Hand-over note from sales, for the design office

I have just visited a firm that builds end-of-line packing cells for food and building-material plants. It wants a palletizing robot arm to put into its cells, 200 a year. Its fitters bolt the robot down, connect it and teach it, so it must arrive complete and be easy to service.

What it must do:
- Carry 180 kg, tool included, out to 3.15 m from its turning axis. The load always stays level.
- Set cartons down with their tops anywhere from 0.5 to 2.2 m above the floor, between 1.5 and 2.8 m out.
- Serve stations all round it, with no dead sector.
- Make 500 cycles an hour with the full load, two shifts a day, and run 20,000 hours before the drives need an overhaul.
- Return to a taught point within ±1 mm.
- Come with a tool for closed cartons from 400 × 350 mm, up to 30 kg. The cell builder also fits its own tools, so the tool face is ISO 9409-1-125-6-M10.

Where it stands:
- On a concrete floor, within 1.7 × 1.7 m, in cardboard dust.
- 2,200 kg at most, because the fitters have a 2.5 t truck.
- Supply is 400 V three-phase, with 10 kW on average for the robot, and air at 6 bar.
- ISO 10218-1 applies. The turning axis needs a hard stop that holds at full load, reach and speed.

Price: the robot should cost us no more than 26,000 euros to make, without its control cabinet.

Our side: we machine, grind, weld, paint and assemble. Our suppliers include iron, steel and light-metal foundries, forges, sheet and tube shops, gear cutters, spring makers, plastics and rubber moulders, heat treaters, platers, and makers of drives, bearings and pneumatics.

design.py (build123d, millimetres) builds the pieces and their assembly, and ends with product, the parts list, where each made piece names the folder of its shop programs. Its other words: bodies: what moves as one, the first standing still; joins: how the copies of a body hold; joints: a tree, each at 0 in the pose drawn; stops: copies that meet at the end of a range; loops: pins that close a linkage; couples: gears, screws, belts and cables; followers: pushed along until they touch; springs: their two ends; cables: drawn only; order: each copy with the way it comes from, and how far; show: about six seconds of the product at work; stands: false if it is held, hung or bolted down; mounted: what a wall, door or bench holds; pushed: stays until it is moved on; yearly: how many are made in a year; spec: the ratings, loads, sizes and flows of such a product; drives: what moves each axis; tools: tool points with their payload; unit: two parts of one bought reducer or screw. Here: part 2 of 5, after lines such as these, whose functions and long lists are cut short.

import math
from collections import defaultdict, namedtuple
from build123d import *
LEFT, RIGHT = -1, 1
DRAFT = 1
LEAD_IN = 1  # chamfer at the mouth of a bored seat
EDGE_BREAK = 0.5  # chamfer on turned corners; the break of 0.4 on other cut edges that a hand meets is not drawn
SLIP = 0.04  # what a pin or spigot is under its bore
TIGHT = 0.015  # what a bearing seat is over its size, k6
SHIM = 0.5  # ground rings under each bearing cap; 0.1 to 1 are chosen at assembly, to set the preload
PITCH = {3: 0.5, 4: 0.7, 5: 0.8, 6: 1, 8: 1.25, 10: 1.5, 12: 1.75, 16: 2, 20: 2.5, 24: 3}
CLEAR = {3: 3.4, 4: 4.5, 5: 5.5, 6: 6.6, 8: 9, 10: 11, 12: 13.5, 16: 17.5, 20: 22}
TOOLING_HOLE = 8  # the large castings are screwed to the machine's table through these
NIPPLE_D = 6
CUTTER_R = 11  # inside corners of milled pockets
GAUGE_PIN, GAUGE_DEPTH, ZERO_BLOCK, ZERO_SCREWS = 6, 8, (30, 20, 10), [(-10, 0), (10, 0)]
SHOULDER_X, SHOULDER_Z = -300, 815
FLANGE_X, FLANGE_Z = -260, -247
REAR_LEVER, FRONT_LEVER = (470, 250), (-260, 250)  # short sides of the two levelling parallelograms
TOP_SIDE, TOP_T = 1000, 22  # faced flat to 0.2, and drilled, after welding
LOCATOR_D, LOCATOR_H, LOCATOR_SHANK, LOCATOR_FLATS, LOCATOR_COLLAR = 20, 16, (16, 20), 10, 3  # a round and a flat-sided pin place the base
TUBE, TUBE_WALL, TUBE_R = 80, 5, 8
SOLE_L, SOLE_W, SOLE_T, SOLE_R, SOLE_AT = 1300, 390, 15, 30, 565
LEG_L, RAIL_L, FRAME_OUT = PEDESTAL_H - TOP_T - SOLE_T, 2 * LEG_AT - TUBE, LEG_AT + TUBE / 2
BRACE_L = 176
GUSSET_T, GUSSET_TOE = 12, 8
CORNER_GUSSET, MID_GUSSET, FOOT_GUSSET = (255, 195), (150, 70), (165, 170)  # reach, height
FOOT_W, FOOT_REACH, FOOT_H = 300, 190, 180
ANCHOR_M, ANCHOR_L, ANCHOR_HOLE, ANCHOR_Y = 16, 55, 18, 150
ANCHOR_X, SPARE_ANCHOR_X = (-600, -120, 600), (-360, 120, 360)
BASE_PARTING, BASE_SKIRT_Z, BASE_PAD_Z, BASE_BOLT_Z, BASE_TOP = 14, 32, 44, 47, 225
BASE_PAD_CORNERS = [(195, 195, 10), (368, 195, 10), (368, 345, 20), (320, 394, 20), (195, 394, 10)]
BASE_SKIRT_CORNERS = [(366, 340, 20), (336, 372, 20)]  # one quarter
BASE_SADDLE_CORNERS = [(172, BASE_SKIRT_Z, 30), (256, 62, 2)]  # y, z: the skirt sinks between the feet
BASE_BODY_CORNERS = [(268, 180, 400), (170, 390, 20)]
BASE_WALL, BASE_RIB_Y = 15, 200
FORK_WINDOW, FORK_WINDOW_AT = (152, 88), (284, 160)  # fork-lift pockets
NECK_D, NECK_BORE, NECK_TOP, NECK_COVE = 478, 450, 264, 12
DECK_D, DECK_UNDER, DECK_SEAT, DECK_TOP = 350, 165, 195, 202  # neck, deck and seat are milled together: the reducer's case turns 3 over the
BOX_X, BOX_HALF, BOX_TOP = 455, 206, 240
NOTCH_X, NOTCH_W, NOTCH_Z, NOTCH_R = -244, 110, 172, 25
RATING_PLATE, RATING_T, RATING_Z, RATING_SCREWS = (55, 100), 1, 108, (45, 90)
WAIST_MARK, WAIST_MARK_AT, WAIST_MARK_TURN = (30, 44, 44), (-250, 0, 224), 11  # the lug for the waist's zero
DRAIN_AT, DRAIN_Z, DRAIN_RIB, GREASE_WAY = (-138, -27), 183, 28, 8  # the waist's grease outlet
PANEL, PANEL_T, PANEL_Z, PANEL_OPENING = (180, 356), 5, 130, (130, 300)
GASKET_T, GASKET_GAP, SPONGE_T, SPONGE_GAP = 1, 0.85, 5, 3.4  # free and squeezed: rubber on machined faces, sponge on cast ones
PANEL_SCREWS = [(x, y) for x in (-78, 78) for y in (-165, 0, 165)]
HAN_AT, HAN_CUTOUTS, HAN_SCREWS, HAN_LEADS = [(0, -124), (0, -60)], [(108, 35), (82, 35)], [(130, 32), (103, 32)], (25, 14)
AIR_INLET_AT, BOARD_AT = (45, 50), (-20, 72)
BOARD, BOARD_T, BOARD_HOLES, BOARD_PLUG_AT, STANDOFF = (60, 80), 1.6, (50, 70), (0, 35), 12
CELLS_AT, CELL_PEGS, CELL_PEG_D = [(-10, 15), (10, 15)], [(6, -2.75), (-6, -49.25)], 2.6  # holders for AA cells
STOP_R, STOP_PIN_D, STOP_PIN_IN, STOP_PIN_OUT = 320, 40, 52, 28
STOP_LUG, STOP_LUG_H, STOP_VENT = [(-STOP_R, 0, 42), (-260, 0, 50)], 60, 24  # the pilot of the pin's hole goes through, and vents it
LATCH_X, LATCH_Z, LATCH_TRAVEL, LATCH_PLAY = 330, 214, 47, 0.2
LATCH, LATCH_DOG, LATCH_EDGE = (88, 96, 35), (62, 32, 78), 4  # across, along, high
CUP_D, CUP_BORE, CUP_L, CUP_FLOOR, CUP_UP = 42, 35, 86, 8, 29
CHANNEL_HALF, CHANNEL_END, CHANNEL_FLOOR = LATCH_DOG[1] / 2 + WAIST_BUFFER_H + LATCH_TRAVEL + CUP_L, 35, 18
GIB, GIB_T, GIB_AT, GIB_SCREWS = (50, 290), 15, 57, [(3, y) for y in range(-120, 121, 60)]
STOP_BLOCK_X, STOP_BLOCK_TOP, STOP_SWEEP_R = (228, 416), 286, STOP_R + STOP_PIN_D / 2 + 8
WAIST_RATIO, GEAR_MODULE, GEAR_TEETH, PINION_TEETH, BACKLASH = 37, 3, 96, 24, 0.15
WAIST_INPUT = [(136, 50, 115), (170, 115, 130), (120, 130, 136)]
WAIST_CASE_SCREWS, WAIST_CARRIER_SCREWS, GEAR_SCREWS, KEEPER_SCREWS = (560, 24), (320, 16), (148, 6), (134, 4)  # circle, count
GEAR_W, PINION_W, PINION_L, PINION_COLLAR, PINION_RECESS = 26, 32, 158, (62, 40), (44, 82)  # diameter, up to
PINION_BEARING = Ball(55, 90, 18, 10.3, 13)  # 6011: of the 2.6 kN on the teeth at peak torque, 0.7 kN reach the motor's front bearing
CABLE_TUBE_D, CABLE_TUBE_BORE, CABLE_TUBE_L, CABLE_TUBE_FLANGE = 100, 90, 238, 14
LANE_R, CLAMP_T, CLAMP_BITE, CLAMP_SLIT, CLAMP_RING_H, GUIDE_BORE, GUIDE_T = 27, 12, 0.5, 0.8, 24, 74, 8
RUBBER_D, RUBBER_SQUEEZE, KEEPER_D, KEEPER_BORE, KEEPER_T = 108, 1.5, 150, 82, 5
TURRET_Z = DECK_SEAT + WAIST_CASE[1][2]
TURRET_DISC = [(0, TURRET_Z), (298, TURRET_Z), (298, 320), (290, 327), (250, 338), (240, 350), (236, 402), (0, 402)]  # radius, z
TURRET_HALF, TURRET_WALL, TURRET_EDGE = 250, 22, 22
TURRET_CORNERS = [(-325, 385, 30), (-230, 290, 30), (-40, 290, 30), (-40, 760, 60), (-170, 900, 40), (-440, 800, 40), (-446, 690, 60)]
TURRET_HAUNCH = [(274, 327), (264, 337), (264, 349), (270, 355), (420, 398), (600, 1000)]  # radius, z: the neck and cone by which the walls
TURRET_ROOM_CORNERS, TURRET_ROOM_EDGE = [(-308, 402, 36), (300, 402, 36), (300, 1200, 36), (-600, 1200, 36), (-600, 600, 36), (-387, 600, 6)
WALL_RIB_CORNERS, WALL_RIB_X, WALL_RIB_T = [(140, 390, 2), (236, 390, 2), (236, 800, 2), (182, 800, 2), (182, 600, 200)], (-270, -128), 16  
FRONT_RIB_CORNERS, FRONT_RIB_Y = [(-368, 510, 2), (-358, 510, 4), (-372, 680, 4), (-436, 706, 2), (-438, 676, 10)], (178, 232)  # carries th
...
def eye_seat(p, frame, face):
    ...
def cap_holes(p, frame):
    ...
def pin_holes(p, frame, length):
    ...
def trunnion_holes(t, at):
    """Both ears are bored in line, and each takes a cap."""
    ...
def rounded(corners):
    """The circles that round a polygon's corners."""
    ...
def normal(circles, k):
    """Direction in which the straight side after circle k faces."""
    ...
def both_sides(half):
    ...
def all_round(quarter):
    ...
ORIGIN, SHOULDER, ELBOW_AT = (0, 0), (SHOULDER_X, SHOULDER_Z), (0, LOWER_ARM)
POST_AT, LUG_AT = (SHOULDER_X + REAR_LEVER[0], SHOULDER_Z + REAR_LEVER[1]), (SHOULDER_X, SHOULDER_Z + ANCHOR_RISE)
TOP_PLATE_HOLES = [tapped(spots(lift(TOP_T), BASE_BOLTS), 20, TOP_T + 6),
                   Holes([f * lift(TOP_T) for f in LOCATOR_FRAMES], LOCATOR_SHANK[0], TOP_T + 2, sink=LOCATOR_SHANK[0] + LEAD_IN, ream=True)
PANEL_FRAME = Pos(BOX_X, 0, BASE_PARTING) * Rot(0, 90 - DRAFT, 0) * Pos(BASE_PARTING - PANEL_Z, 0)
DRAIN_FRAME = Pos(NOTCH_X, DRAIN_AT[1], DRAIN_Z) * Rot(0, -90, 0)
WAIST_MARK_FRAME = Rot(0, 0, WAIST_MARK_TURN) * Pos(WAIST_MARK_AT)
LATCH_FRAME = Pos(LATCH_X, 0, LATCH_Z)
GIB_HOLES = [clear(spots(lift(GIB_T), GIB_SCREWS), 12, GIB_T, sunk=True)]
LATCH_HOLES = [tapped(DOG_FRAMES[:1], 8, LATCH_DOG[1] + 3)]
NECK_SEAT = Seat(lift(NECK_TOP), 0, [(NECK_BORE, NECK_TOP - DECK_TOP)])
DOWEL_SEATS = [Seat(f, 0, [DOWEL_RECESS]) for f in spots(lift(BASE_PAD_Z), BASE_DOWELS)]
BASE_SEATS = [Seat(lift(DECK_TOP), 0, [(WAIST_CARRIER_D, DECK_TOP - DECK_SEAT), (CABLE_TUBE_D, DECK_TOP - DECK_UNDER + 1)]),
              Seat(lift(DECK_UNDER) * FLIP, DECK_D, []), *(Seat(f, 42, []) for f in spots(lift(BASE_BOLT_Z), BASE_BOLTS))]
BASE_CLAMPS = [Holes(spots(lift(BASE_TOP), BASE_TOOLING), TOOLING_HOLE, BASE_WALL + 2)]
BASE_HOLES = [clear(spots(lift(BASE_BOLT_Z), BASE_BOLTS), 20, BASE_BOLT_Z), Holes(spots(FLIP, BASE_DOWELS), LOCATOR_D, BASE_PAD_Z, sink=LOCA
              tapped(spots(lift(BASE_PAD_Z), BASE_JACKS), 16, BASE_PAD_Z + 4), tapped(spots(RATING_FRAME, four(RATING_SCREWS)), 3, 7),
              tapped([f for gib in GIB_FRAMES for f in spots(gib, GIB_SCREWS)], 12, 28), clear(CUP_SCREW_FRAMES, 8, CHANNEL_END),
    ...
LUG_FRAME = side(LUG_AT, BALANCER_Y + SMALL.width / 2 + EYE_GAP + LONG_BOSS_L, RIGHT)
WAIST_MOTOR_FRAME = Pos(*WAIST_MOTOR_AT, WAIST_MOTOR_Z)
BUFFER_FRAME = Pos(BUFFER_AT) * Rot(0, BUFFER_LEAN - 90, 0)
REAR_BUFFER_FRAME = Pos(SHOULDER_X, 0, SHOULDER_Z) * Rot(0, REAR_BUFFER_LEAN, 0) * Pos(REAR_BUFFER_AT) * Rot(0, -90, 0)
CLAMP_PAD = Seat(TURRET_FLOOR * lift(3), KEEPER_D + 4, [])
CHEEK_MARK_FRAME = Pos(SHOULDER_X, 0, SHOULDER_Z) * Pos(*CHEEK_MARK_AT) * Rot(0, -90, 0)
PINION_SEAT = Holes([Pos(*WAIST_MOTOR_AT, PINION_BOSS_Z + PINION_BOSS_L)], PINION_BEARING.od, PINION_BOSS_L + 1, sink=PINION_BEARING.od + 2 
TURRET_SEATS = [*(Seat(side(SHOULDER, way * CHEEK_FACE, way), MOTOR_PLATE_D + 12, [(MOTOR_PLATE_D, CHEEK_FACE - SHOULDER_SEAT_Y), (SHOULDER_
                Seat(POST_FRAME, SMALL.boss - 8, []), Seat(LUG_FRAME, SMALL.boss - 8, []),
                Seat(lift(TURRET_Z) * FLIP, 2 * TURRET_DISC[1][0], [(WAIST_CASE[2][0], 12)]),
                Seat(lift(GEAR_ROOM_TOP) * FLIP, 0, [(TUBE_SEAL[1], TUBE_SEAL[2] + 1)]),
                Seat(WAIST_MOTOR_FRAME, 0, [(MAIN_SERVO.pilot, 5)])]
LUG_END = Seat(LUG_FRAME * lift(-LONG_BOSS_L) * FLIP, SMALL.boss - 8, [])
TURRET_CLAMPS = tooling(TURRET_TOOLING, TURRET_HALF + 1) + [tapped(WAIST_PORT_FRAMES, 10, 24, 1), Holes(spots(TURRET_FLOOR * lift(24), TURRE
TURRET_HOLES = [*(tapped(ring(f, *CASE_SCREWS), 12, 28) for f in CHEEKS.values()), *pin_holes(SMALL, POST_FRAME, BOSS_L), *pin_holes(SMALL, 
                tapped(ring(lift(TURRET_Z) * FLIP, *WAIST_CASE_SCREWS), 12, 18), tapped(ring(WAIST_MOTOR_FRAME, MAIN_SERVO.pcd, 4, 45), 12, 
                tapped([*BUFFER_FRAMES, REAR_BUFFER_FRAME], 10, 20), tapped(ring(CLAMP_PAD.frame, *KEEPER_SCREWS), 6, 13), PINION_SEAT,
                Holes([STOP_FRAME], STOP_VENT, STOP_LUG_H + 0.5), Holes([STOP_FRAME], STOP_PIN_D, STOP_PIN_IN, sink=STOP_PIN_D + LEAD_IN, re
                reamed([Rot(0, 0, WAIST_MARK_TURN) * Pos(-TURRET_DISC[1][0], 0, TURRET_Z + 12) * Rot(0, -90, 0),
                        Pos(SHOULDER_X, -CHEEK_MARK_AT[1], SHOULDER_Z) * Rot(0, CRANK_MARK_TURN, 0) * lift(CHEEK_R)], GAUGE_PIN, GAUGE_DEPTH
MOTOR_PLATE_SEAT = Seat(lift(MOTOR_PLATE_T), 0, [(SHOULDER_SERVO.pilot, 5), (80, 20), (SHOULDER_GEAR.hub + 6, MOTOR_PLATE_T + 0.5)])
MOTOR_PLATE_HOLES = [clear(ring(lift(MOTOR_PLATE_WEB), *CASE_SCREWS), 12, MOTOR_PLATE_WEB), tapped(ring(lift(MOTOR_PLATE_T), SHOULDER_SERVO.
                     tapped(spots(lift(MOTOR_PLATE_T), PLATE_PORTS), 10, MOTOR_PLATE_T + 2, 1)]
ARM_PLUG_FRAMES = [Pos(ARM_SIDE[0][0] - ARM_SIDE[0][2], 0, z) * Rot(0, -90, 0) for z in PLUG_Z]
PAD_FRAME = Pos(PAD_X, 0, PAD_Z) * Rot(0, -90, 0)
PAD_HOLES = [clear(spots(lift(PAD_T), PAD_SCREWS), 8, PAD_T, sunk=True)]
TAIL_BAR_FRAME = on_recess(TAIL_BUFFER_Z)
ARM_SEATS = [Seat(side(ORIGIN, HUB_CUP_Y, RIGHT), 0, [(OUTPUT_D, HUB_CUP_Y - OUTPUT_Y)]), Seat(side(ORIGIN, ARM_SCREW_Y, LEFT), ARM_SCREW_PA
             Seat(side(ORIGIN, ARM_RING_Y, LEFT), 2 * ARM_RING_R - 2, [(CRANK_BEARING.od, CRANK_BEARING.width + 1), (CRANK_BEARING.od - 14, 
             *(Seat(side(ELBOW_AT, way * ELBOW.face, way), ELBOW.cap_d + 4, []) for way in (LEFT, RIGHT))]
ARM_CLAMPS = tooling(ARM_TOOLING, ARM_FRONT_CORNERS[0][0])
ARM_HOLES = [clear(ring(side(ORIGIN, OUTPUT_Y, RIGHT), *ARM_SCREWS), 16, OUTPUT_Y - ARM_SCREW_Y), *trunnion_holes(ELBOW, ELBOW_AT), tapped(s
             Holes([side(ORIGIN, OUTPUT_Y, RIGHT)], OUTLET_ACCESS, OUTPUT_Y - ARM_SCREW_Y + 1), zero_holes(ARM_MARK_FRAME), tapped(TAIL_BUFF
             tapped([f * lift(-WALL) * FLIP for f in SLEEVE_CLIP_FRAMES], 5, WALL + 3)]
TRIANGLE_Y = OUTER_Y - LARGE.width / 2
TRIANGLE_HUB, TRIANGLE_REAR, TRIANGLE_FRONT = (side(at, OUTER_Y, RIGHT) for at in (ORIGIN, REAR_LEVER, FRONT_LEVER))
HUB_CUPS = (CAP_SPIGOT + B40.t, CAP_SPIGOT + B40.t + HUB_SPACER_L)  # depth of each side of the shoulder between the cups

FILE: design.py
TRIANGLE_CLAMPS = [Holes([side(p, TRIANGLE_Y + TRIANGLE_WEB / 2, RIGHT) for p in TRIANGLE_TOOLING], TOOLING_HOLE, TRIANGLE_WEB + 1)]
TRIANGLE_HOLES = [cap_holes(LARGE, TRIANGLE_HUB), *pin_holes(SMALL, TRIANGLE_REAR, BOSS_L), *pin_holes(SMALL, TRIANGLE_FRONT, LONG_BOSS_L)]

HORN_FRAME = side(FRONT_LEVER, FRONT_ROD_Y + SMALL.width / 2 + EYE_GAP + BOSS_L, RIGHT)
WRIST_SEAT_FRAME, WRIST_MOTOR_FRAME = Pos(FLANGE_X, 0, WRIST_SEAT_Z), Pos(FLANGE_X, 0, WRIST_MOTOR_Z)
WRIST_CLIP_FRAME = Pos(FLANGE_X, 0, 74) * Rot(0, 0, -30) * side(ORIGIN, -WRIST_R, LEFT) * Rot(0, 0, -90)
FLOOR_CLIP_FRAME = Pos(FLOOR_CLIP_X, 0, WRIST_FLOOR)

WRIST_PORT_FRAME = side((FLANGE_X, WRIST_PORT_Z), WRIST_R, RIGHT)
WRIST_MARK_FRAME = Pos(WRIST_MARK_AT) * lift(ZERO_BLOCK[1] / 2) * Rot(0, -90, 90)
FLANGE_MARK_FRAME = Pos(FLANGE_FLAT - TOOL_DISC[0] / 2, 0, TOOL_DISC[1] - ZERO_BLOCK[1] / 2) * Rot(0, -90, 90)
FLANGE_WAY, FLANGE_PORT = (Rot(0, 0, FLANGE_PORT_TURN) * at for at in (Pos(FLANGE_WAY_R, 0), Pos(TOOL_DISC[0] / 2, 0, FLANGE_PORT_Z) * Rot(0, 90, 0)))
WRIST_SEATS = [*(Seat(side(ORIGIN, way * WRIST.face, way), WRIST_BOSS_D, []) for way in (LEFT, RIGHT)), Seat(HORN_FRAME, SMALL.boss, []),
               Seat(WRIST_SEAT_FRAME * FLIP, WRIST_SEAT_D, [(WRIST_CASE[2][0], WRIST_CASE[2][2]), (WRIST_SERVO.pilot, WRIST_MOTOR_Z - WRIST_SEAT_Z + 1)]),
               Seat(WRIST_MOTOR_FRAME, WRIST_SERVO.corner + 4, [])]
WRIST_CLAMPS = [Holes([side(p, way * WRIST_R, way) for p in WRIST_TOOLING], TOOLING_HOLE, WRIST_WALL + 1) for way in (LEFT, RIGHT)] + [
    Holes(spots(lift(WRIST_FLOOR), WRIST_FLOOR_TOOLING), TOOLING_HOLE, 30)]
WRIST_HOLES = [*trunnion_holes(WRIST, ORIGIN), *pin_holes(SMALL, HORN_FRAME, BOSS_L), tapped(ring(WRIST_SEAT_FRAME * FLIP, *WRIST_CASE_SCREWS), 8, 18),
               tapped(ring(WRIST_MOTOR_FRAME, WRIST_SERVO.pcd, 4, 45), 8, 16), tapped([WRIST_CLIP_FRAME], 5, WRIST_WALL + 2), tapped([FLOOR_CLIP_FRAME], 5, 13),
               grease_port([WRIST_PORT_FRAME], WRIST_R - WRIST_SERVO.pilot / 2 + 2), zero_holes(WRIST_MARK_FRAME)]

ROD_EYE_SEAT = eye_seat(SMALL, side(ORIGIN, -SMALL.width / 2, LEFT), 0)
EAR_SPIGOT = (LARGE.width - EAR_BEARING.ring) / 2
EAR_SEAT = Seat(side(ORIGIN, -LARGE.width / 2, LEFT), 0, [(EAR_BEARING.od, EAR_SPIGOT + EAR_BEARING.ring), (EAR_BEARING.ball, LARGE.width + 0.5)])
EAR_L = BALANCER_L - HEAD_Z[1]
EYE_LOCK, HEAD_LOCK = side((0, EYE_LOCK_Z), SMALL.width / 2, RIGHT), Pos(HEAD_D / 2, 0, HEAD_LOCK_Z) * Rot(0, 90, 0)
ROD_EYE_HOLES = [cap_holes(SMALL, ROD_EYE_SEAT.frame), tapped([EYE_LOCK], 8, 18), tapped([lift(ROD_EYE_TOP)], 24, ROD_STUD + 5)]
EAR_HOLES = [cap_holes(LARGE, EAR_SEAT.frame), tapped(spots(lift(EAR_L), EAR_SCREWS), 10, 22)]

RAIL_X = BRACKET_W / 2 - BRACKET_T - RAIL[0] / 2
RAIL_HOLES = [clear(spots(lift(RAIL[1] / 2), [(0, y) for y in RAIL_TOP_SCREWS]), 6, RAIL[1]),
              tapped([Pos(RAIL[0] / 2, y) * Rot(0, 90, 0) for y in RAIL_SIDE_SCREWS], 8, RAIL[0] + 3)]
RAIL_SCREWS = [(s * RAIL_X, y) for s in (-1, 1) for y in RAIL_TOP_SCREWS]
UNIT_SCREWS = [(x + dx, y + dy) for x, y in EJECTOR_AT for dx, dy in EJECTOR_SCREWS] + [(VALVE_AT[0] + x, VALVE_AT[1] + y) for x, y in VALVE_SCREWS]
LID_HOLES = [clear(spots(lift(LID_T), LID_SCREWS), 5, LID_T, sunk=True),
             tapped(spots(lift(LID_T), RAIL_SCREWS), 6, 9.5, run_out=2), tapped(spots(lift(LID_T), UNIT_SCREWS), 4, 8)]  # blind over the vacuum
CHAMBER_HOLES = [tapped(spots(lift(CHAMBER_T), LID_SCREWS), 5, 10.5, run_out=2), Holes(spots(FLIP, SUCTION), SUCTION_HOLE, CHAMBER_T - CHAMBER_DEPTH + 0.2)]


# ---- Turned pieces
def pin_table(p, collar_l, seat_l):
    end = -collar_l - seat_l
    return Turned([(p.bearing.bore + TIGHT, end, -collar_l), (p.seal[0] - SLIP, -collar_l, 0), (p.flange_d, 0, PIN_FLANGE_T)], (),
                  [tapped([lift(end) * FLIP], 10, 22), clear(ring(lift(PIN_FLANGE_T), p.flange_pcd, PIN_SCREWS, 45), p.flange_m, PIN_FLANGE_T)])


def lip(p):
    return p.width - CAP_SPIGOT - 2 * p.bearing.t


def stub_pin(p, boss_l):
    return pin_table(p, boss_l + EYE_GAP + lip(p), 2 * p.bearing.t - END_PLAY)


def cap_table(p, t, spigot, count, upper=(), sunk=True):
    """The spigot bears on the bearing's outer ring through the shim. upper: the bores of a cap that a shaft passes."""
    spigot -= SHIM
    hollow = [(p.bearing.abutment, -spigot, upper[0][1] if upper else t - CAP_SKIN)]
    nipple = [] if upper else [reamed([lift(t)], NIPPLE_D, CAP_SKIN + 2)]
    return Turned([(p.bearing.od - 2 * SLIP, -spigot, 0), (p.cap_d, 0, t)], [*hollow, *upper], [clear(ring(lift(t), p.cap_pcd, count), p.cap_m, t, sunk), *nipple])


def sleeve_table(outer, bore, length):
    return Turned([(outer, 0, length)], [(bore, 0, length)])


def spacer_table(outer, bore, length):
    """As turned, before its ends are ground."""
    ends = (-SPACER_STOCK / 2, length + SPACER_STOCK / 2)
    return Turned([(outer, *ends)], [(bore, *ends)])


def washer_table(d):
    return Turned([(d, 0, WASHER_T)], (), [clear([lift(WASHER_T)], 10, WASHER_T, sunk=True)])


def shaft_steps(start, *steps):
    """From each step's diameter and end."""
    return [(d, z0, z1) for (d, z1), z0 in zip(steps, (start, *(end for _, end in steps)))]


LINK_BEARING_Y = CAP_SPIGOT - LARGE.width / 2
LINK_NIPPLE = Pos(-DRIVE_LINK.eye, LINK_BEARING_Y + B40.t) * Rot(0, -90, 0)  # between the cups of the eye that its pin passes right through
SHAFT_LEFT, SHAFT_RIGHT = BALANCER_Y - EAR_BEARING.width / 2, OUTER_Y - CAP_SPIGOT
COLLAR_Y, SPACER_Y = ELBOW.face + ELBOW.cap_t - ELBOW_RECESS, BALANCER_Y + LARGE.width / 2 + EYE_GAP
SPACER_L = -COLLAR_Y - SPACER_Y
SPACER_HOOK, *SPACER_LOCKS = (Rot(0, 0, a) * Pos(SPACER_D / 2, 0, SPACER_LOCK_Z) * Rot(0, 90, 0) for a in (0, 175, 210))  # a hole for the hook spanner, and two set screws
WRIST_RELIEF_D = WRIST_LANDS[1] - 1
LOCATOR = Turned([(LOCATOR_SHANK[0] + 2 * TIGHT, -LOCATOR_SHANK[1], 0), (LOCATOR_D - SLIP, 0, LOCATOR_H)])
BARREL_L = HEAD_Z[1] - HEAD_Z[0] - 2 * HEAD_L
ROD_L = PISTON_Z - ROD_EYE_TOP
HEAD_INSIDE = [(BARREL_THREAD + 1, HEAD_FLOOR, HEAD_FLOOR + RELIEF), (BARREL_THREAD, HEAD_FLOOR + RELIEF, HEAD_L)]
FLANGE_L = WRIST_SEAT_Z + WRIST_CARRIER[1] - FLANGE_Z
TURNED = {
    "Small pin": stub_pin(SMALL, BOSS_L),
    "Long pin": stub_pin(SMALL, LONG_BOSS_L),
    "Crank pin": stub_pin(LARGE, CRANK_BOSS_L),
    "Tail pin": pin_table(LARGE, TAIL_FACE - LARGE.width / 2 + lip(LARGE), 2 * B40.t + TAIL_FACE + LINK_BEARING_Y),
    "Tail sleeve": sleeve_table(LARGE.seal[0] - SLIP, B40.bore + 0.05, TAIL_FACE + LINK_BEARING_Y + END_PLAY),
    "Tail washer": washer_table(LARGE.flange_d),
    "Small washer": washer_table(SMALL.washer),
    "Large washer": washer_table(LARGE.washer),
    "Pinion washer": washer_table(PINION_RECESS[0] - 2),
    "Hub spacer": spacer_table(LARGE.washer, B40.bore + 0.05, HUB_SPACER_L),
    "Elbow spacer": spacer_table(ELBOW_SPACER_D, B70.bore + 0.2, 2 * ELBOW_CUP_Y),
    "Locating pin": LOCATOR,
    "Diamond pin": LOCATOR,
    "Stop pin": Turned(shaft_steps(-STOP_PIN_IN, (STOP_PIN_D - 2, 2 - STOP_PIN_IN), (STOP_PIN_D + 3 * TIGHT, STOP_PIN_OUT))),
    "Crush cup": Turned([(CUP_D, 0, CUP_L)], [(CUP_BORE, 0, CUP_L - CUP_FLOOR)], [tapped([lift(CUP_L)], 8, CUP_FLOOR + 3)]),
    "Small cap": cap_table(SMALL, CAP_T, CAP_SPIGOT, CAP_SCREWS),
    "Large cap": cap_table(LARGE, CAP_T, CAP_SPIGOT, CAP_SCREWS),
    "Link seal cap": cap_table(LARGE, CAP_T, CAP_SPIGOT, CAP_SCREWS, [(LARGE.seal[1], CAP_T - LARGE.seal[2] - 1, CAP_T)]),
    "Ear cap": Turned([(EAR_BEARING.od - 2 * SLIP, SHIM - EAR_SPIGOT, 0), (LARGE.cap_d, 0, CAP_T)], [(EAR_BEARING.ball, SHIM - EAR_SPIGOT, 2)],  # the end screw is checked through its plug
                      [clear(ring(lift(CAP_T), LARGE.cap_pcd, CAP_SCREWS), LARGE.cap_m, CAP_T, sunk=True), tapped([lift(CAP_T)], 10, CAP_T + 1, 1)]),
    "Elbow cap": Turned([(B70.od - SLIP, SHIM - ELBOW.spigot, 0), (ELBOW.cap_d, 0, ELBOW.cap_t)],
                        shaft_steps(SHIM - ELBOW.spigot, (B70.bore, ELBOW.cap_t - ELBOW_RECESS), (ELBOW_COLLAR_D + 2, ELBOW.cap_t)),
                        [clear(ring(lift(ELBOW.cap_t), ELBOW.cap_pcd, ELBOW.screws), ELBOW.cap_m, ELBOW.cap_t)]),
    "Wrist cap": cap_table(WRIST, WRIST.cap_t, WRIST.spigot, WRIST.screws),
    "Elbow sleeve": sleeve_table(ELBOW.seal[0], B70.bore + 0.05, ELBOW_SLEEVE_L),
    "Wrist sleeve": sleeve_table(WRIST.seal[0], B50.bore + 0.05, WRIST_SLEEVE_L),
    "Elbow shaft": Turned(shaft_steps(SHAFT_LEFT + END_PLAY, (EAR_BEARING.bore + TIGHT, SHAFT_LEFT + EAR_BEARING.width), (LARGE.washer, SPACER_Y), (ELBOW_THREAD, SPACER_Y + ELBOW_THREAD_L + 2),
                                      (ELBOW_THREAD - 3, SPACER_Y + ELBOW_THREAD_L + RELIEF), (SPACER_NECK_D, -COLLAR_Y - 12), (B70.bore - ELBOW_SLIDE, ELBOW.ear), (B70.bore + 4 * TIGHT, COLLAR_Y),
                                      (ELBOW_COLLAR_D, COLLAR_Y + ELBOW_RECESS + 1), (HUB_SEAL[0], OUTER_Y - HUB_CUPS[1] - B40.t), (B40.bore + TIGHT, SHAFT_RIGHT - END_PLAY)), (),
                          [tapped([lift(SHAFT_LEFT + END_PLAY) * FLIP], 10, 22), tapped([lift(SHAFT_RIGHT - END_PLAY)], 10, 22)]),
    "Wrist shaft": Turned(shaft_steps(-WRIST.face, (B50.bore - 1.5, WRIST.spigot - WRIST.face), (B50.bore + TIGHT, END_PLAY - WRIST.hub), (WRIST_LANDS[0] + TIGHT, LAND_L + 4 - WRIST.hub),
                                      (WRIST_RELIEF_D, WRIST.hub - LAND_L), (WRIST_LANDS[1] + TIGHT, WRIST.hub), (WRIST.seal[0], WRIST.hub + WRIST_SLEEVE_L),
                                      (B50.bore + TIGHT, WRIST.face - WRIST.spigot), (B50.bore - 1.5, WRIST.face)), (), [tapped([lift(-WRIST.face) * FLIP], 10, 22)]),
    "Balancer spacer": Turned(shaft_steps(0, (ELBOW_COLLAR_D, ELBOW_RECESS + 1), (SPACER_FLANGE[0], ELBOW_RECESS + 1 + SPACER_FLANGE[1]), (SPACER_D, SPACER_L)),
                              shaft_steps(0, (B70.bore + 0.2, SPACER_L - ELBOW_THREAD_L), (ELBOW_THREAD, SPACER_L)),
                              [tapped(SPACER_LOCKS, 12, (SPACER_D - B70.bore) / 2 + 5), Holes([SPACER_HOOK], 8, 8)]),
    "Bearing retainer": sleeve_table(CRANK_SHOULDER_D, CRANK_BORE - 2, RETAINER_T)._replace(holes=[clear(ring(lift(RETAINER_T), *RETAINER_SCREWS), 4, RETAINER_T, sunk=True)]),
    "Cable tube": Turned([(KEEPER_D, -CABLE_TUBE_FLANGE, 0), (CABLE_TUBE_D - SLIP, 0, CABLE_TUBE_L)],
                         shaft_steps(-CABLE_TUBE_FLANGE, (RUBBER_D, GUIDE_T - RUBBER_SQUEEZE - CABLE_TUBE_FLANGE), (CABLE_TUBE_BORE, CABLE_TUBE_L)),
                         [clear(ring(lift(-CABLE_TUBE_FLANGE) * FLIP, *KEEPER_SCREWS), 6, CABLE_TUBE_FLANGE)]),
    "Clamp ring": Turned([(KEEPER_D, 0, CLAMP_RING_H)], shaft_steps(0, (CABLE_TUBE_D + 4, 6), (CABLE_TUBE_BORE, CLAMP_RING_H - CLAMP_T + RUBBER_SQUEEZE), (RUBBER_D, CLAMP_RING_H)),
                         [clear(ring(lift(CLAMP_RING_H), *KEEPER_SCREWS), 6, CLAMP_RING_H)]),
    "Centre gear": Turned([(GEAR_MODULE * (GEAR_TEETH + 2), 0, GEAR_W)], [(WAIST_INPUT[2][0], 0, GEAR_W)], [clear(ring(lift(GEAR_W), *GEAR_SCREWS), 8, GEAR_W)]),
    "Waist pinion": Turned(shaft_steps(0, (GEAR_MODULE * (PINION_TEETH + 2), PINION_W), PINION_COLLAR, (PINION_BEARING.bore + TIGHT, PINION_COLLAR[1] + PINION_BEARING.width),
                                       (PINION_BEARING.bore - 1.5, PINION_L)),
                           [(PINION_RECESS[0], 0, PINION_RECESS[1]), (MAIN_SERVO.shaft, PINION_RECESS[1], PINION_L)]),
    "Tool flange": Turned([(TOOL_HUB[0], 0, TOOL_HUB[1]), (TOOL_DISC[0], TOOL_HUB[1], TOOL_DISC[1])], [(TOOL_RECESS[0], 0, TOOL_RECESS[1]), (WRIST_CARRIER[0] + SLIP, FLANGE_L, TOOL_DISC[1])],
                          [clear(ring(lift(FLANGE_L), *FLANGE_SCREWS), 12, FLANGE_L - TOOL_RECESS[1]), tapped(ring(FLIP, TOOL_PCD, TOOL_SCREWS, 30), 10, 18),
                           reamed([FLIP * Pos(TOOL_PCD / 2, 0)], TOOL_DOWEL, 14), zero_holes(FLANGE_MARK_FRAME),
                           grease_port([FLANGE_PORT], TOOL_DISC[0] / 2 - FLANGE_WAY_R + 5), Holes([FLANGE_WAY * lift(FLANGE_L)], GREASE_WAY, FLANGE_L - FLANGE_PORT_Z)]),
    "Balancer barrel": Turned([(BARREL_THREAD, -BARREL_SPIGOT, -RELIEF), (BARREL_THREAD - 5, -RELIEF, 0), (BARREL_D, 0, BARREL_L), (BARREL_THREAD - 5, BARREL_L, BARREL_L + RELIEF),
                               (BARREL_THREAD, BARREL_L + RELIEF, BARREL_L + BARREL_SPIGOT)], [(BARREL_BORE, -BARREL_SPIGOT, BARREL_L + BARREL_SPIGOT)]),
    "Balancer rod": Turned([(24, -ROD_STUD, -6), (19, -6, 0), (ROD_D - SLIP, 0, ROD_L), (24 - SLIP, ROD_L, ROD_L + 23), (16, ROD_L + 23, ROD_L + 29), (20, ROD_L + 29, ROD_L + 58)]),
    "Balancer piston": Turned(PISTON_STEPS, PISTON_CUP, [Holes(ring(FLIP, *PISTON_VENTS), 8, PISTON_CUP[0][2] + 1)]),
    "Rod head": Turned([(HEAD_D, 0, HEAD_L)], [(WIPER[1], 0, WIPER[2]), (BUSH[1], WIPER[2], HEAD_FLOOR), *HEAD_INSIDE], [tapped([HEAD_LOCK], 8, 23)]),
    "Blind head": Turned([(HEAD_D, 0, HEAD_L)], HEAD_INSIDE, [clear(spots(FLIP, EAR_SCREWS), 10, HEAD_FLOOR), tapped([HEAD_LOCK], 8, 23), tapped(ring(FLIP, *JACK_HOLES), 12, HEAD_FLOOR + 4)]),
}
TURNED_THREADS = {  # male, diameter, pitch, from, to
    "Elbow shaft": [(True, ELBOW_THREAD, ELBOW_PITCH, *TURNED["Elbow shaft"].outside[2][1:])],
    "Balancer spacer": [(False, ELBOW_THREAD, ELBOW_PITCH, *TURNED["Balancer spacer"].inside[1][1:])],
    "Balancer barrel": [(True, BARREL_THREAD, BARREL_PITCH, *TURNED["Balancer barrel"].outside[k][1:]) for k in (0, -1)],
    "Balancer rod": [(True, d, PITCH[d], z0, z1) for d, z0, z1 in (TURNED["Balancer rod"].outside[k] for k in (0, -1))],
    "Rod head": [(False, BARREL_THREAD, BARREL_PITCH, *HEAD_INSIDE[1][1:])],
    "Blind head": [(False, BARREL_THREAD, BARREL_PITCH, *HEAD_INSIDE[1][1:])],
}


# ---- Modelling helpers
def outline(circles, inset=0):
    with BuildSketch() as shape:
        with BuildLine():
            for k, (x, z, r) in enumerate(circles):
                before, after = normal(circles, k - 1), normal(circles, k)
                sweep_by = (after - before) % math.tau - (math.tau if r < 0 else 0)
                arc = [(x + (r - inset) * math.cos(a), z + (r - inset) * math.sin(a)) for a in (before, before + sweep_by / 2, after)]
                nx, nz, nr = circles[(k + 1) % len(circles)]
                ThreePointArc(*arc)
                Line(arc[2], (nx + (nr - inset) * math.cos(after), nz + (nr - inset) * math.sin(after)))
        make_face()
    return shape.face()


def disc(at, r):
    with BuildSketch() as shape:
        with Locations(at):
            Circle(r)
    return shape.face()


def drafted(face, height, edge=0, draft=DRAFT):
    """A face drawn up along z with draft, its upper edge rounded."""
    with BuildPart() as half:
        extrude(face if face.normal_at().Z > 0 else -face, amount=height, taper=draft)
        if edge:
            fillet(half.faces().sort_by(Axis.Z)[-1].edges(), edge)
    return half.part


def slab(face, y0, y1, parting=0, edge=0):
    """A side outline from y0 to y1, drafted both ways from the parting."""
    plane = Plane.XZ.offset(-parting)
    with BuildPart() as body:
        if y0 < parting:
            add(plane * drafted(face, parting - y0, edge))
        if y1 > parting:
            add((plane * drafted(face, y1 - parting, edge)).mirror(plane))
    return body.part


def across(face, y0, y1):
    with BuildPart() as body:
        extrude(Plane.XZ.offset(-y0) * face, amount=y1 - y0, dir=(0, 1, 0))
    return body.part


def along(face, x0, x1):
    with BuildPart() as body:
        extrude(Plane.YZ.offset(x0) * face, amount=x1 - x0, dir=(1, 0, 0))
    return body.part


def spun(points):
    with BuildPart() as body:
        with BuildSketch(Plane.XZ):
            Polygon(*points, align=None)
        revolve(axis=Axis.Z)
    return body.part


def boss(seat, length):
    return seat.frame * spun([(0, 0), (0, -length), (seat.face / 2 + length * math.tan(math.radians(DRAFT)), -length), (seat.face / 2, 0)])


def stepped(steps, inside=False, ends=(True, True)):
    """Radius and z along turned steps. Each corner that stands out is chamfered; a low step on a shaft is a lead-in cone."""
    c, points = -EDGE_BREAK if inside else EDGE_BREAK, []

    def corner(d, z, inward, beside):
        rise = (d - beside[0][0]) / c if beside else math.inf if ends[inward < 0] else 0
        if 0 < rise < 3.6 and not inside:
            return [(d / 2, z + 2 * inward * LEAD_IN)]
        return [(d / 2 - c, z), (d / 2, z + inward * EDGE_BREAK)][::inward] if rise > 2 else [(d / 2, z)]

    for k, (d, z0, z1) in enumerate(steps):
        points += corner(d, z0, 1, steps[:k][-1:]) + corner(d, z1, -1, steps[k + 1:])
    return points


def hollows(table):
    """The profile of each bore or recess of a turned piece."""
    runs = []
    for step in table.inside:
        if runs and runs[-1][-1][2] == step[1]:
            runs[-1].append(step)
        else:
            runs.append([step])
    return [stepped(run, True, (run[0][1] == table.outside[0][1], run[-1][2] == table.outside[-1][2])) for run in runs]


def solid_of(points):
    return spun([(0, points[0][1]), *points, (0, points[-1][1])])


def drills(holes):
    tools = []
    for h in holes:
        r, mouth = h.d / 2, (h.tap or h.d) / 2
        points = [(h.sink / 2, 1), (h.sink / 2, 0), (mouth, mouth - h.sink / 2)] if h.sink else [(mouth, 1)]
        points += [(mouth, -h.tap_depth), (r, -h.tap_depth)] if h.tap else []
        tool = spun([(0, 1), *points, (r, -h.depth), (0, -h.depth - 0.6 * r)])
        tools += [f * tool for f in h.frames]
    return tools


def bores(seats):
    tools = []
    for seat in (s for s in seats if s.steps):
        r = seat.steps[0][0] / 2
        points, top = [(r + LEAD_IN, 1), (r + LEAD_IN, 0)], LEAD_IN
        for d, depth in seat.steps:
            points, top = points + [(d / 2, -top), (d / 2, -depth)], depth
        tools.append(seat.frame * solid_of(points))
    return tools


def machined(blank, seats, holes):
    with BuildPart() as piece:
        add(blank)
        for tools in (bores(seats), *(drills([h]) for h in holes)):
            if tools:
                add(tools, mode=Mode.SUBTRACT)
    return piece.part


def turned(table):
    with BuildPart() as piece:
        add(solid_of(stepped(table.outside)))
        for points in hollows(table):
            add(solid_of(points), mode=Mode.SUBTRACT)
    return machined(piece.part, [], table.holes)


def plate(sketch, t, holes=()):
    with BuildPart() as piece:
        extrude(sketch, amount=t, dir=(0, 0, 1))
    return machined(piece.part, [], holes)


# ---- Pedestal
def square_tube(length):
    with BuildPart() as tube:
        with BuildSketch(Plane.YZ):
            RectangleRounded(TUBE, TUBE, TUBE_R)
            RectangleRounded(TUBE - 2 * TUBE_WALL, TUBE - 2 * TUBE_WALL, TUBE_R - TUBE_WALL, mode=Mode.SUBTRACT)
        extrude(amount=length / 2, both=True)
    return tube.part


def make_pedestal_leg():
    return square_tube(LEG_L)


def make_pedestal_rail():
    return square_tube(RAIL_L)


def make_knee_brace():
    with BuildPart() as brace:
        add(square_tube(BRACE_L + 2 * TUBE))
        for end in (-1, 1):
            split(bisect_by=Plane((end * BRACE_L / 2, 0, 0), z_dir=(-end, 1, 0)))
    return brace.part


def top_plate_blank():
    with BuildSketch() as blank:
        RectangleRounded(TOP_SIDE, TOP_SIDE, 5)
    return blank.sketch


def make_top_plate():
    return plate(top_plate_blank(), TOP_T, TOP_PLATE_HOLES)


def make_locating_pin():
    return turned(TURNED["Locating pin"])


def diamond_plan():
    with BuildSketch() as plan:
        RectangleRounded(LOCATOR_FLATS, LOCATOR_D + 6, 2)
    return plan.face()


def make_diamond_pin():
    with BuildPart() as pin:
        extrude(diamond_plan(), amount=LOCATOR_H + 1)
        with Locations((0, 0, LOCATOR_COLLAR)):
            Cylinder(LOCATOR_D, 2 * LOCATOR_SHANK[1], align=DOWN)
        add(turned(TURNED["Diamond pin"]), mode=Mode.INTERSECT)
    return pin.part

def make_sole_plate():
    with BuildSketch() as blank:
        RectangleRounded(SOLE_L, SOLE_W, SOLE_R)
        with Locations([(x, ANCHOR_Y) for x in ANCHOR_X + SPARE_ANCHOR_X] + [(s * ANCHOR_X[-1], -ANCHOR_Y) for s in (-1, 1)]):
            Circle(ANCHOR_HOLE / 2, mode=Mode.SUBTRACT)
    return plate(blank.sketch, SOLE_T)


def gusset(reach, height):
    with BuildSketch() as blank:
        Polygon((0, 0), (reach, 0), (reach, GUSSET_TOE), (GUSSET_TOE, height), (0, height), align=None)
    return plate(blank.sketch, GUSSET_T)


def make_corner_gusset():
    return gusset(*CORNER_GUSSET)


def make_middle_gusset():
    return gusset(*MID_GUSSET)


def make_outrigger_gusset():
    return gusset(*FOOT_GUSSET)


def make_outrigger_sole():
    with BuildSketch() as blank:
        RectangleRounded(FOOT_REACH, FOOT_W, 5)
        with Locations((FOOT_REACH / 4, -FOOT_W / 4), (FOOT_REACH / 4, FOOT_W / 4)):
            Circle(ANCHOR_HOLE / 2, mode=Mode.SUBTRACT)
    return plate(blank.sketch, SOLE_T)


def make_outrigger_back():
    with BuildSketch() as blank:
        Rectangle(FOOT_H, FOOT_W)
    return plate(blank.sketch, GUSSET_T)


# ---- Base
def base_pads():
    face = outline(rounded(BASE_PAD_CORNERS))
    pair = [face, face.mirror(Plane.YZ)]
    return pair + [f.mirror(Plane.XZ) for f in pair]


def box_plan(inset=0, front=150, back=BOX_X):
    return outline(rounded([(front, -BOX_HALF, 22), (back, -BOX_HALF, 22), (back, BOX_HALF, 22), (front, BOX_HALF, 22)]), inset)


def base_neck():
    r = NECK_D / 2
    with BuildPart() as neck:
        with BuildSketch(Plane.XZ) as section:
            Polygon((0, BASE_TOP - 5), (r + NECK_COVE + 2, BASE_TOP - 5), (r + NECK_COVE + 2, BASE_TOP), (r, BASE_TOP), (r - 1, NECK_TOP), (0, NECK_TOP), align=None)
            fillet(section.vertices().sort_by_distance((r, BASE_TOP))[0], NECK_COVE)
            fillet(section.vertices().sort_by_distance((r, NECK_TOP))[0], 4)
        revolve(axis=Axis.Z)
    return neck.part


def base_body(stock):
    parting = lift(BASE_PARTING)
    with BuildPart() as block:  # holds the waist stop, and stays under the path of its pin
        add(parting * drafted(box_plan(0, *STOP_BLOCK_X), STOP_BLOCK_TOP - BASE_PARTING, 4))
        add(solid_of([(STOP_SWEEP_R, NECK_TOP), (STOP_SWEEP_R + 2, STOP_BLOCK_TOP + 1)]), mode=Mode.SUBTRACT)
    with BuildPart() as base:
        add(parting * drafted(outline(rounded(all_round(BASE_SKIRT_CORNERS))), BASE_PAD_Z - BASE_PARTING, 4))
        add(along(outline(rounded(both_sides(BASE_SADDLE_CORNERS))), -BOX_X, BOX_X), mode=Mode.SUBTRACT)
        add(parting * drafted(outline(rounded(all_round(BASE_BODY_CORNERS))), BASE_TOP - BASE_PARTING, 10))
        add(parting * drafted(box_plan(), BOX_TOP - BASE_PARTING, 8))
        for pad in base_pads():
            add(parting * drafted(pad, BASE_PAD_Z - BASE_PARTING, 4))
            add(parting * FLIP * drafted(pad, BASE_PARTING + stock))
        add(base_neck())
        add(block.part)
        add([boss(seat, 6) for seat in BASE_SEATS[2:]])
    return base.part


def base_casting(stock=0):
    """stock: what is cast on under the feet."""
    with BuildPart() as room:  # open underneath, with two ribs that carry the deck
        add(lift(-5) * drafted(outline(rounded(all_round(BASE_BODY_CORNERS)), BASE_WALL), BASE_TOP - BASE_WALL + 5))
        add(lift(-5) * drafted(box_plan(BASE_WALL), BASE_TOP - BASE_WALL + 5))
        with Locations((0, -BASE_RIB_Y), (0, BASE_RIB_Y)):
            Box(2 * BOX_X, BASE_WALL, 2 * BASE_TOP, mode=Mode.SUBTRACT)
        add(solid_of([(DECK_D / 2, DECK_UNDER), (DECK_D / 2 + 2, DECK_UNDER + 8), (NECK_D / 2, DECK_TOP - 14), (NECK_D / 2 + 2, BASE_TOP)]), mode=Mode.SUBTRACT)
        with Locations((NOTCH_X - 10, 0, NOTCH_Z - BASE_WALL)):
            Box(50, NOTCH_W + 2 * BASE_WALL, 80, align=UP, mode=Mode.SUBTRACT)
        with Locations(DRAIN_FRAME):
            Box(DRAIN_RIB, DRAIN_RIB, DRAIN_AT[0] - NOTCH_X, align=DOWN, mode=Mode.SUBTRACT)
        with Locations((LATCH_X + GIB_AT + 8, 0, LATCH_Z - CHANNEL_FLOOR)):
            Box(LATCH_X / 2, 2 * BASE_RIB_Y, CHANNEL_FLOOR, align=(Align.MAX, Align.CENTER, Align.MIN), mode=Mode.SUBTRACT)
    with BuildPart() as base:
        add(base_body(stock))
        add(room.part, mode=Mode.SUBTRACT)
        with BuildSketch(*(Plane.YZ.offset(way * BASE_BODY_CORNERS[0][0]) for way in (-1, 1))):
            with Locations([(way * FORK_WINDOW_AT[0], FORK_WINDOW_AT[1]) for way in (LEFT, RIGHT)]):
                RectangleRounded(*FORK_WINDOW, 10)
        extrude(amount=130, both=True, mode=Mode.SUBTRACT)
        with BuildSketch(Plane.YZ.offset(NOTCH_X)):
            with Locations((0, NOTCH_Z)):
                RectangleRounded(NOTCH_W, NECK_TOP - NOTCH_Z + NOTCH_R, NOTCH_R, align=(Align.CENTER, Align.MIN))
        extrude(amount=-50, mode=Mode.SUBTRACT)
        add(WAIST_MARK_FRAME * drafted(outline(rounded(all_round([(WAIST_MARK[0] / 2, WAIST_MARK[1] / 2, 6)]))), WAIST_MARK[2], 3))
        with BuildSketch(Plane(PANEL_FRAME)):
            RectangleRounded(*PANEL_OPENING, 12)
        extrude(amount=2 * BASE_WALL, both=True, mode=Mode.SUBTRACT)
    return base.part


def stop_pockets():
    """The floors of the gibs' bed, of the latch's channel, and of a recess for each cup's screw."""
    bed = 2 * GIB_AT + GIB[0] + 2
    pockets = [(Pos(CUTTER_R, 0, LATCH[2] + LATCH_PLAY), bed + 2 * CUTTER_R, 2 * CHANNEL_HALF), (lift(0), LATCH[0] + LATCH_PLAY, 2 * CHANNEL_HALF),
               *((Pos(0, way * (CHANNEL_HALF + CHANNEL_END + 16), CUP_UP - 12), 40, 32) for way in (LEFT, RIGHT))]
    return [LATCH_FRAME * at * outline(rounded(all_round([(width / 2, length / 2, CUTTER_R)]))) for at, width, length in pockets]


def make_base():
    with BuildPart() as base:
        add(base_casting())
        for floor in stop_pockets():
            extrude(floor, amount=STOP_BLOCK_TOP, dir=(0, 0, 1), mode=Mode.SUBTRACT)
        add(bores([NECK_SEAT]), mode=Mode.SUBTRACT)
    return machined(base.part, BASE_SEATS + DOWEL_SEATS, BASE_CLAMPS + BASE_HOLES)


def rating_plate_blank():
    with BuildSketch() as blank:
        RectangleRounded(*RATING_PLATE, 3)
        with Locations(four(RATING_SCREWS)):
            Circle(CLEAR[3] / 2, mode=Mode.SUBTRACT)
    return blank.sketch


def make_rating_plate():
    return plate(rating_plate_blank(), RATING_T)


def latch_plan():
    """Two runners, and between them the foot of the dog."""
    (outer, end), (inner, web) = ((size[0] / 2, size[1] / 2) for size in (LATCH, LATCH_DOG))
    return outline(rounded(all_round([(outer, end, LATCH_EDGE), (inner, end, LATCH_EDGE), (inner, web, CUTTER_R)])))


def dog_plan():
    with BuildSketch() as plan:
        RectangleRounded(*LATCH_DOG[:2], LATCH_EDGE)
    return plan.face()


def make_stop_latch():
    with BuildPart() as latch:
        extrude(latch_plan(), amount=LATCH[2], dir=(0, 0, 1))
        extrude(dog_plan(), amount=LATCH_DOG[2])
    return machined(latch.part, [], LATCH_HOLES)


def latch_gib_blank():
    with BuildSketch() as blank:
        RectangleRounded(*GIB, 5)
    return blank.sketch


def make_latch_gib():
    return plate(latch_gib_blank(), GIB_T, GIB_HOLES)


ZERO_BLOCK_HOLES = [clear(spots(lift(ZERO_BLOCK[2]), ZERO_SCREWS), 4, ZERO_BLOCK[2]), reamed([lift(ZERO_BLOCK[2])], GAUGE_PIN, ZERO_BLOCK[2] + 2)]


def make_zero_block():
    with BuildPart() as block:
        Box(*ZERO_BLOCK, align=UP)
    return machined(block.part, [], ZERO_BLOCK_HOLES)


def panel_blank():
    with BuildSketch() as blank:
        RectangleRounded(*PANEL, 8)
        with Locations(PANEL_SCREWS):
            Circle(CLEAR[6] / 2, mode=Mode.SUBTRACT)
    return blank.sketch


PANEL_HOLES = [tapped([Pos(*at, PANEL_T) * Pos(*p) for at, size in zip(HAN_AT, HAN_SCREWS) for p in four(size)], 4, PANEL_T + 2), tapped([Pos(*AIR_INLET_AT, PANEL_T)], 22, PANEL_T + 3, 1),
               clear(spots(Pos(*BOARD_AT, PANEL_T), four(BOARD_HOLES)), 3, PANEL_T)]


def connector_plate_blank():
    with BuildSketch() as blank:
        add(panel_blank())
        for at, size in zip(HAN_AT, HAN_CUTOUTS):
            with Locations(at):
                RectangleRounded(*size, 2, mode=Mode.SUBTRACT)
    return blank.sketch


def make_connector_plate():
    return plate(connector_plate_blank(), PANEL_T, PANEL_HOLES)


def make_connector_gasket():
    with BuildSketch() as blank:
        add(panel_blank())
        RectangleRounded(*PANEL_OPENING, 12, mode=Mode.SUBTRACT)
    return plate(blank.sketch, SPONGE_T)


def make_battery_board():
    """Keeps the four multi-turn encoders alive while the cabinet is off."""
    with BuildSketch() as blank:
        Rectangle(*BOARD)
        with Locations(four(BOARD_HOLES)):
            Circle(1.6, mode=Mode.SUBTRACT)
        with Locations(CELLS_AT), Locations(CELL_PEGS):
            Circle(CELL_PEG_D / 2, mode=Mode.SUBTRACT)
    return plate(blank.sketch, BOARD_T)


# ---- Turret and waist gears
def turret_casting():
    """The ribbed walls stand on the disc: 60 MPa at their roots with 180 kg at full reach, 100 at the drives' peak."""
    with BuildPart() as room:
        extrude(Plane.XZ * outline(rounded(TURRET_ROOM_CORNERS)), amount=TURRET_HALF - TURRET_WALL, both=True)
        fillet([e for f in room.faces().filter_by(Axis.Y) for e in f.edges()], TURRET_ROOM_EDGE)
    with BuildPart() as ledge:
        with BuildSketch():
            with Locations((LEDGE_CORNERS[0][0], 0)):
                RectangleRounded(4 * LEDGE_R, 2 * LEDGE_HALF, LEDGE_R, align=(Align.MIN, Align.CENTER))
        extrude(amount=SHOULDER_Z)
        add(slab(outline(rounded(LEDGE_CORNERS)), -LEDGE_HALF - 2, LEDGE_HALF + 2), mode=Mode.INTERSECT)
    with BuildPart() as turret:
        add(slab(outline(rounded(TURRET_CORNERS)), -TURRET_HALF, TURRET_HALF, edge=TURRET_EDGE))
        add(solid_of(TURRET_HAUNCH), mode=Mode.INTERSECT)
        add(room.part, mode=Mode.SUBTRACT)
        ribs = [along(outline(rounded(WALL_RIB_CORNERS)), x - WALL_RIB_T / 2, x + WALL_RIB_T / 2) for x in WALL_RIB_X]
        ribs.append(across(outline(rounded(FRONT_RIB_CORNERS)), *FRONT_RIB_Y))
        add([*ribs, *(rib.mirror(Plane.XZ) for rib in ribs), along(outline(rounded(BACK_RIB_CORNERS)), *BACK_RIB_X)])
        with BuildSketch(Plane.YZ.offset(SHOULDER_X)):
            with Locations((0, TURRET_WINDOW_Z)):
                SlotOverall(*TURRET_WINDOW)
        extrude(amount=-150, mode=Mode.SUBTRACT)
        add(ledge.part)
        with BuildSketch(Plane(BUFFER_FRAME)):
            SlotOverall(*BUFFER_PAD, rotation=90)
        extrude(amount=-25)
        # the right wall runs back to the post of the rear levelling rod
        add(slab(outline(rounded(POST_CORNERS)), TURRET_HALF - TURRET_WALL, TURRET_HALF + 1, TURRET_HALF - TURRET_WALL, 6))
        add(across(outline(rounded(POST_WINDOW_CORNERS)), 0, CHEEK_FACE), mode=Mode.SUBTRACT)
        add(boss(TURRET_SEATS[2], BOSS_L))
        for middle, size in POST_RIB:
            with Locations(middle):
                Box(*size)
        with BuildSketch(Plane(REAR_BUFFER_FRAME)):
            with Locations((0, (REAR_BRACKET[1] - REAR_BRACKET[0]) / 2)):
                RectangleRounded(*REAR_BRACKET[:2], 4)
        extrude(amount=-REAR_BRACKET[2])
        for way, seat in zip((LEFT, RIGHT), TURRET_SEATS):
            add(side(SHOULDER, way * CHEEK_IN, way) * drafted(disc(ORIGIN, CHEEK_R), CHEEK_OUT - CHEEK_IN, 7))
            add(boss(seat, 10))
        with Locations(Pos(SHOULDER_X, ROD_FLAT_Y, SHOULDER_Z) * Rot(0, -ROD_FLAT_TURN, 0) * lift(ARM_HUB[0][2] - 2)):
            Box(CHEEK_R, REAR_ROD.width, CHEEK_R, align=(Align.CENTER, Align.MAX, Align.MIN), mode=Mode.SUBTRACT)
        with Locations(CHEEK_MARK_FRAME):
            Box(ZERO_BLOCK[0] + 4, ZERO_BLOCK[1] + 4, 8, align=DOWN)
        # the balancer's lug stands on the left cheek
        lug_y = LUG_FRAME.position.Y - 3
        add(slab(outline([(*LUG_AT, LUG_R), (SHOULDER_X - 48, SHOULDER_Z + 160, 12), (SHOULDER_X + 48, SHOULDER_Z + 160, 12)]), 4 - CHEEK_OUT, lug_y, lug_y, 5))
        add(boss(LUG_END, LONG_BOSS_L - 10))
        add(boss(TURRET_SEATS[3], 8))
        add([spun(TURRET_DISC), boss(CLAMP_PAD, 6)])
        add(lift(TURRET_Z) * drafted(outline(STOP_LUG), STOP_LUG_H, 10))
        add(lift(TURRET_Z) * drafted(disc(STOP_LUG[1][:2], STOP_LUG[0][2]), STOP_LUG_H + 20))  # runs the lug up into the haunch
        add(Pos(*WAIST_MOTOR_AT) * spun(MOTOR_POST))
        with BuildSketch(Plane(WAIST_MOTOR_FRAME)):
            RectangleRounded(MOTOR_SHELF, MOTOR_SHELF, 16)
        extrude(amount=-MOTOR_SHELF_T)
        add(solid_of(GEAR_ROOM), mode=Mode.SUBTRACT)
        Cylinder(CABLE_TUBE_D / 2 + 4, TURRET_DISC[-1][1] + 10, align=UP, mode=Mode.SUBTRACT)
        with Locations((*WAIST_MOTOR_AT, PINION_BOSS_Z)):  # the pinion's bearing stands close over the mesh
            Cylinder(PINION_BOSS_D / 2, PINION_BOSS_L, align=UP)
            Cylinder(PINION_ROOM_D / 2, PINION_BOSS_Z, align=DOWN, mode=Mode.SUBTRACT)
        with Locations(PINION_SEAT.frames):
            Cylinder(PINION_ROOM_D / 2, PINION_L, align=UP, mode=Mode.SUBTRACT)
        with BuildSketch(Plane.XZ):
            with Locations(CABLE_SLOT_AT):
                RectangleRounded(*CABLE_SLOT, 8)
        extrude(amount=CHEEK_FACE, both=True, mode=Mode.SUBTRACT)
    return turret.part


def make_turret():
    return machined(turret_casting(), TURRET_SEATS, TURRET_CLAMPS + TURRET_HOLES)


def toothed(teeth):
    """Involute teeth of 20 degrees, one of them on the x axis."""
    pitch_r = GEAR_MODULE * teeth / 2
    base_r, root_r, tip_r = pitch_r * math.cos(math.radians(20)), pitch_r - 1.25 * GEAR_MODULE, pitch_r + GEAR_MODULE + 0.2

    def involute(r):
        a = math.acos(min(base_r / r, 1))
        return math.tan(a) - a

    def flank(k, hand, r):
        a = math.tau * k / teeth + hand * ((math.pi * GEAR_MODULE / 2 - BACKLASH) / (2 * pitch_r) + involute(pitch_r) - involute(r))
        return r * math.cos(a), r * math.sin(a)

    radii = (max(base_r, root_r), pitch_r, tip_r)
    rim = []
    for k in range(teeth):
        for hand in (-1, 1):
            rim.append(Edge.make_three_point_arc(*(flank(k, hand, r) for r in radii)))
            if base_r > root_r:
                rim.append(Edge.make_line(flank(k, hand, root_r), flank(k, hand, base_r)))
        rim += [Edge.make_line(flank(k, -1, tip_r), flank(k, 1, tip_r)), Edge.make_line(flank(k, 1, root_r), flank(k + 1, -1, root_r))]
    return Face(Wire(rim))


def make_centre_gear():
    with BuildPart() as gear:
        add(turned(TURNED["Centre gear"]))
        extrude(toothed(GEAR_TEETH), amount=GEAR_W, dir=(0, 0, 1), mode=Mode.INTERSECT)
    return gear.part


def keyway_top(servo):
    return servo.shaft / 2 + 0.4 * servo.key[1] + 0.1


def make_waist_pinion():
    with BuildPart() as pinion:
        add(turned(TURNED["Waist pinion"]))
        extrude(toothed(PINION_TEETH), amount=PINION_L, dir=(0, 0, 1), mode=Mode.INTERSECT)
        with Locations((0, 0, PINION_RECESS[1])):  # DIN 6885 keyway
            Box(keyway_top(MAIN_SERVO), MAIN_SERVO.key[0], PINION_L, align=(Align.MIN, Align.CENTER, Align.MIN), mode=Mode.SUBTRACT)
    return pinion.part


def make_motor_plate():
    r, (inner, outer) = MOTOR_PLATE_D / 2 - SLIP, MOTOR_PLATE_GROOVE
    blank = solid_of([(r, 0), (r, MOTOR_PLATE_RIM), (outer / 2, MOTOR_PLATE_RIM), (outer / 2, MOTOR_PLATE_WEB), (inner / 2, MOTOR_PLATE_WEB), (inner / 2, MOTOR_PLATE_T)])
    return machined(blank, [MOTOR_PLATE_SEAT], MOTOR_PLATE_HOLES)


# ---- Lower arm and crank
def arm_column(inset=0):
    """The waisted column from the foot to the elbow; with an inset, the room in it."""
    with BuildPart() as column:
        add(slab(outline(ARM_SIDE, inset), -200, 200))
        add(along(outline(rounded(ARM_ROOT_CORNERS + both_sides(ARM_FRONT_CORNERS)), inset), -200, 200), mode=Mode.INTERSECT)
        flanks = [f for f in column.faces() if abs(f.normal_at().Y) > 0.9]
        rims = [e for f in flanks for e in f.edges()]
        fillet([e for e in rims if rims.count(e) == 1], ARM_EDGE - inset)
    return column.part

def lower_arm_casting():
    recess = rounded(TAIL_RELIEF_CORNERS)
    with BuildPart() as room:
        add(arm_column(WALL))
        add(across(outline(recess, -WALL) - outline(recess), -ELBOW.face, ELBOW.face), mode=Mode.SUBTRACT)  # the recess's floor keeps the box closed
        add(TAIL_BAR_FRAME * across(outline(rounded(TAIL_BAR_CORNERS)), -ELBOW.face, ELBOW.face), mode=Mode.SUBTRACT)
        split(bisect_by=Plane.XY.offset(FORK_Z - FORK_FLOOR), keep=Keep.BOTTOM)
        add(along(outline(rounded(ARM_FOOT_ROOM_CORNERS)), -ARM_FOOT_ROOM_X, ARM_FOOT_ROOM_X))
        add(across(outline(rounded(WEDGE_ROOM_CORNERS)), WEDGE_Y[0] + WEDGE_WALL, WEDGE_Y[1] - WEDGE_WALL))
    with BuildPart() as arm:
        add(arm_column())
        add(slab(outline(ARM_FOOT), *ARM_FOOT_Y, edge=10))
        add(slab(outline(ARM_HUB), ARM_HUB_Y, HUB_RIM_Y, ARM_HUB_Y + 10, 6))
        add(across(outline(rounded(WEDGE_CORNERS)), *WEDGE_Y))
        extrude(lift(HUB_RIB_Z) * outline(rounded(HUB_RIB_CORNERS)), amount=HUB_RIB_T / 2, both=True)
        add(slab(Pos(ARM_MARK_AT[0] + 8, 0) * outline(rounded(all_round([(8, ZERO_BLOCK[0] / 2 + 4, 3)]))), HUB_CUP_Y - 8, HUB_RIM_Y - 3, HUB_CUP_Y))
        add(boss(ARM_SEATS[2], ARM_GAP_Y[0] - ARM_RING_Y))
        add([boss(seat, 30) for seat in ARM_SEATS[3:]])
        add(room.part, mode=Mode.SUBTRACT)
        with BuildSketch(Plane.YZ):  # the forks at both ends
            with Locations((0, FORK_Z)):
                RectangleRounded(2 * ELBOW.ear, 400, 12, align=(Align.CENTER, Align.MIN))
            with Locations((ARM_GAP_Y[0], ARM_GAP_Z)):
                RectangleRounded(ARM_GAP_Y[1] - ARM_GAP_Y[0], 400, 8, align=(Align.MIN, Align.MAX))
        extrude(amount=200, both=True, mode=Mode.SUBTRACT)
        add(boss(ARM_SEATS[1], 8))
        with Locations(ARM_SEATS[1].frame):
            Cylinder(ARM_SCREW_PAD / 2 + 18, ARM_SCREW_Y - ARM_GAP_Y[0], align=UP, mode=Mode.SUBTRACT)
        with BuildSketch(Plane.XY.offset(FORK_Z)):
            RectangleRounded(*FORK_PORT, 30)
        extrude(amount=-FORK_FLOOR - 1, mode=Mode.SUBTRACT)
        add(across(outline(recess), -TAIL_FACE, TAIL_FACE), mode=Mode.SUBTRACT)
        with BuildSketch(Plane(PAD_FRAME)):
            RectangleRounded(PAD[0] + 6, PAD[1] + 6, 6)
        extrude(amount=-10)
        add(hub_cup(RIGHT), mode=Mode.SUBTRACT)
        add(core_holes(ARM_PLUG_FRAMES), mode=Mode.SUBTRACT)
    return arm.part


def make_lower_arm():
    return machined(lower_arm_casting(), ARM_SEATS, ARM_CLAMPS + ARM_HOLES)


def stop_pad_blank():
    with BuildSketch() as blank:
        RectangleRounded(*PAD, 4)
    return blank.sketch


def make_stop_pad():
    """Its screws are sunk, so that the forearm meets only the pad."""
    return plate(stop_pad_blank(), PAD_T, PAD_HOLES)
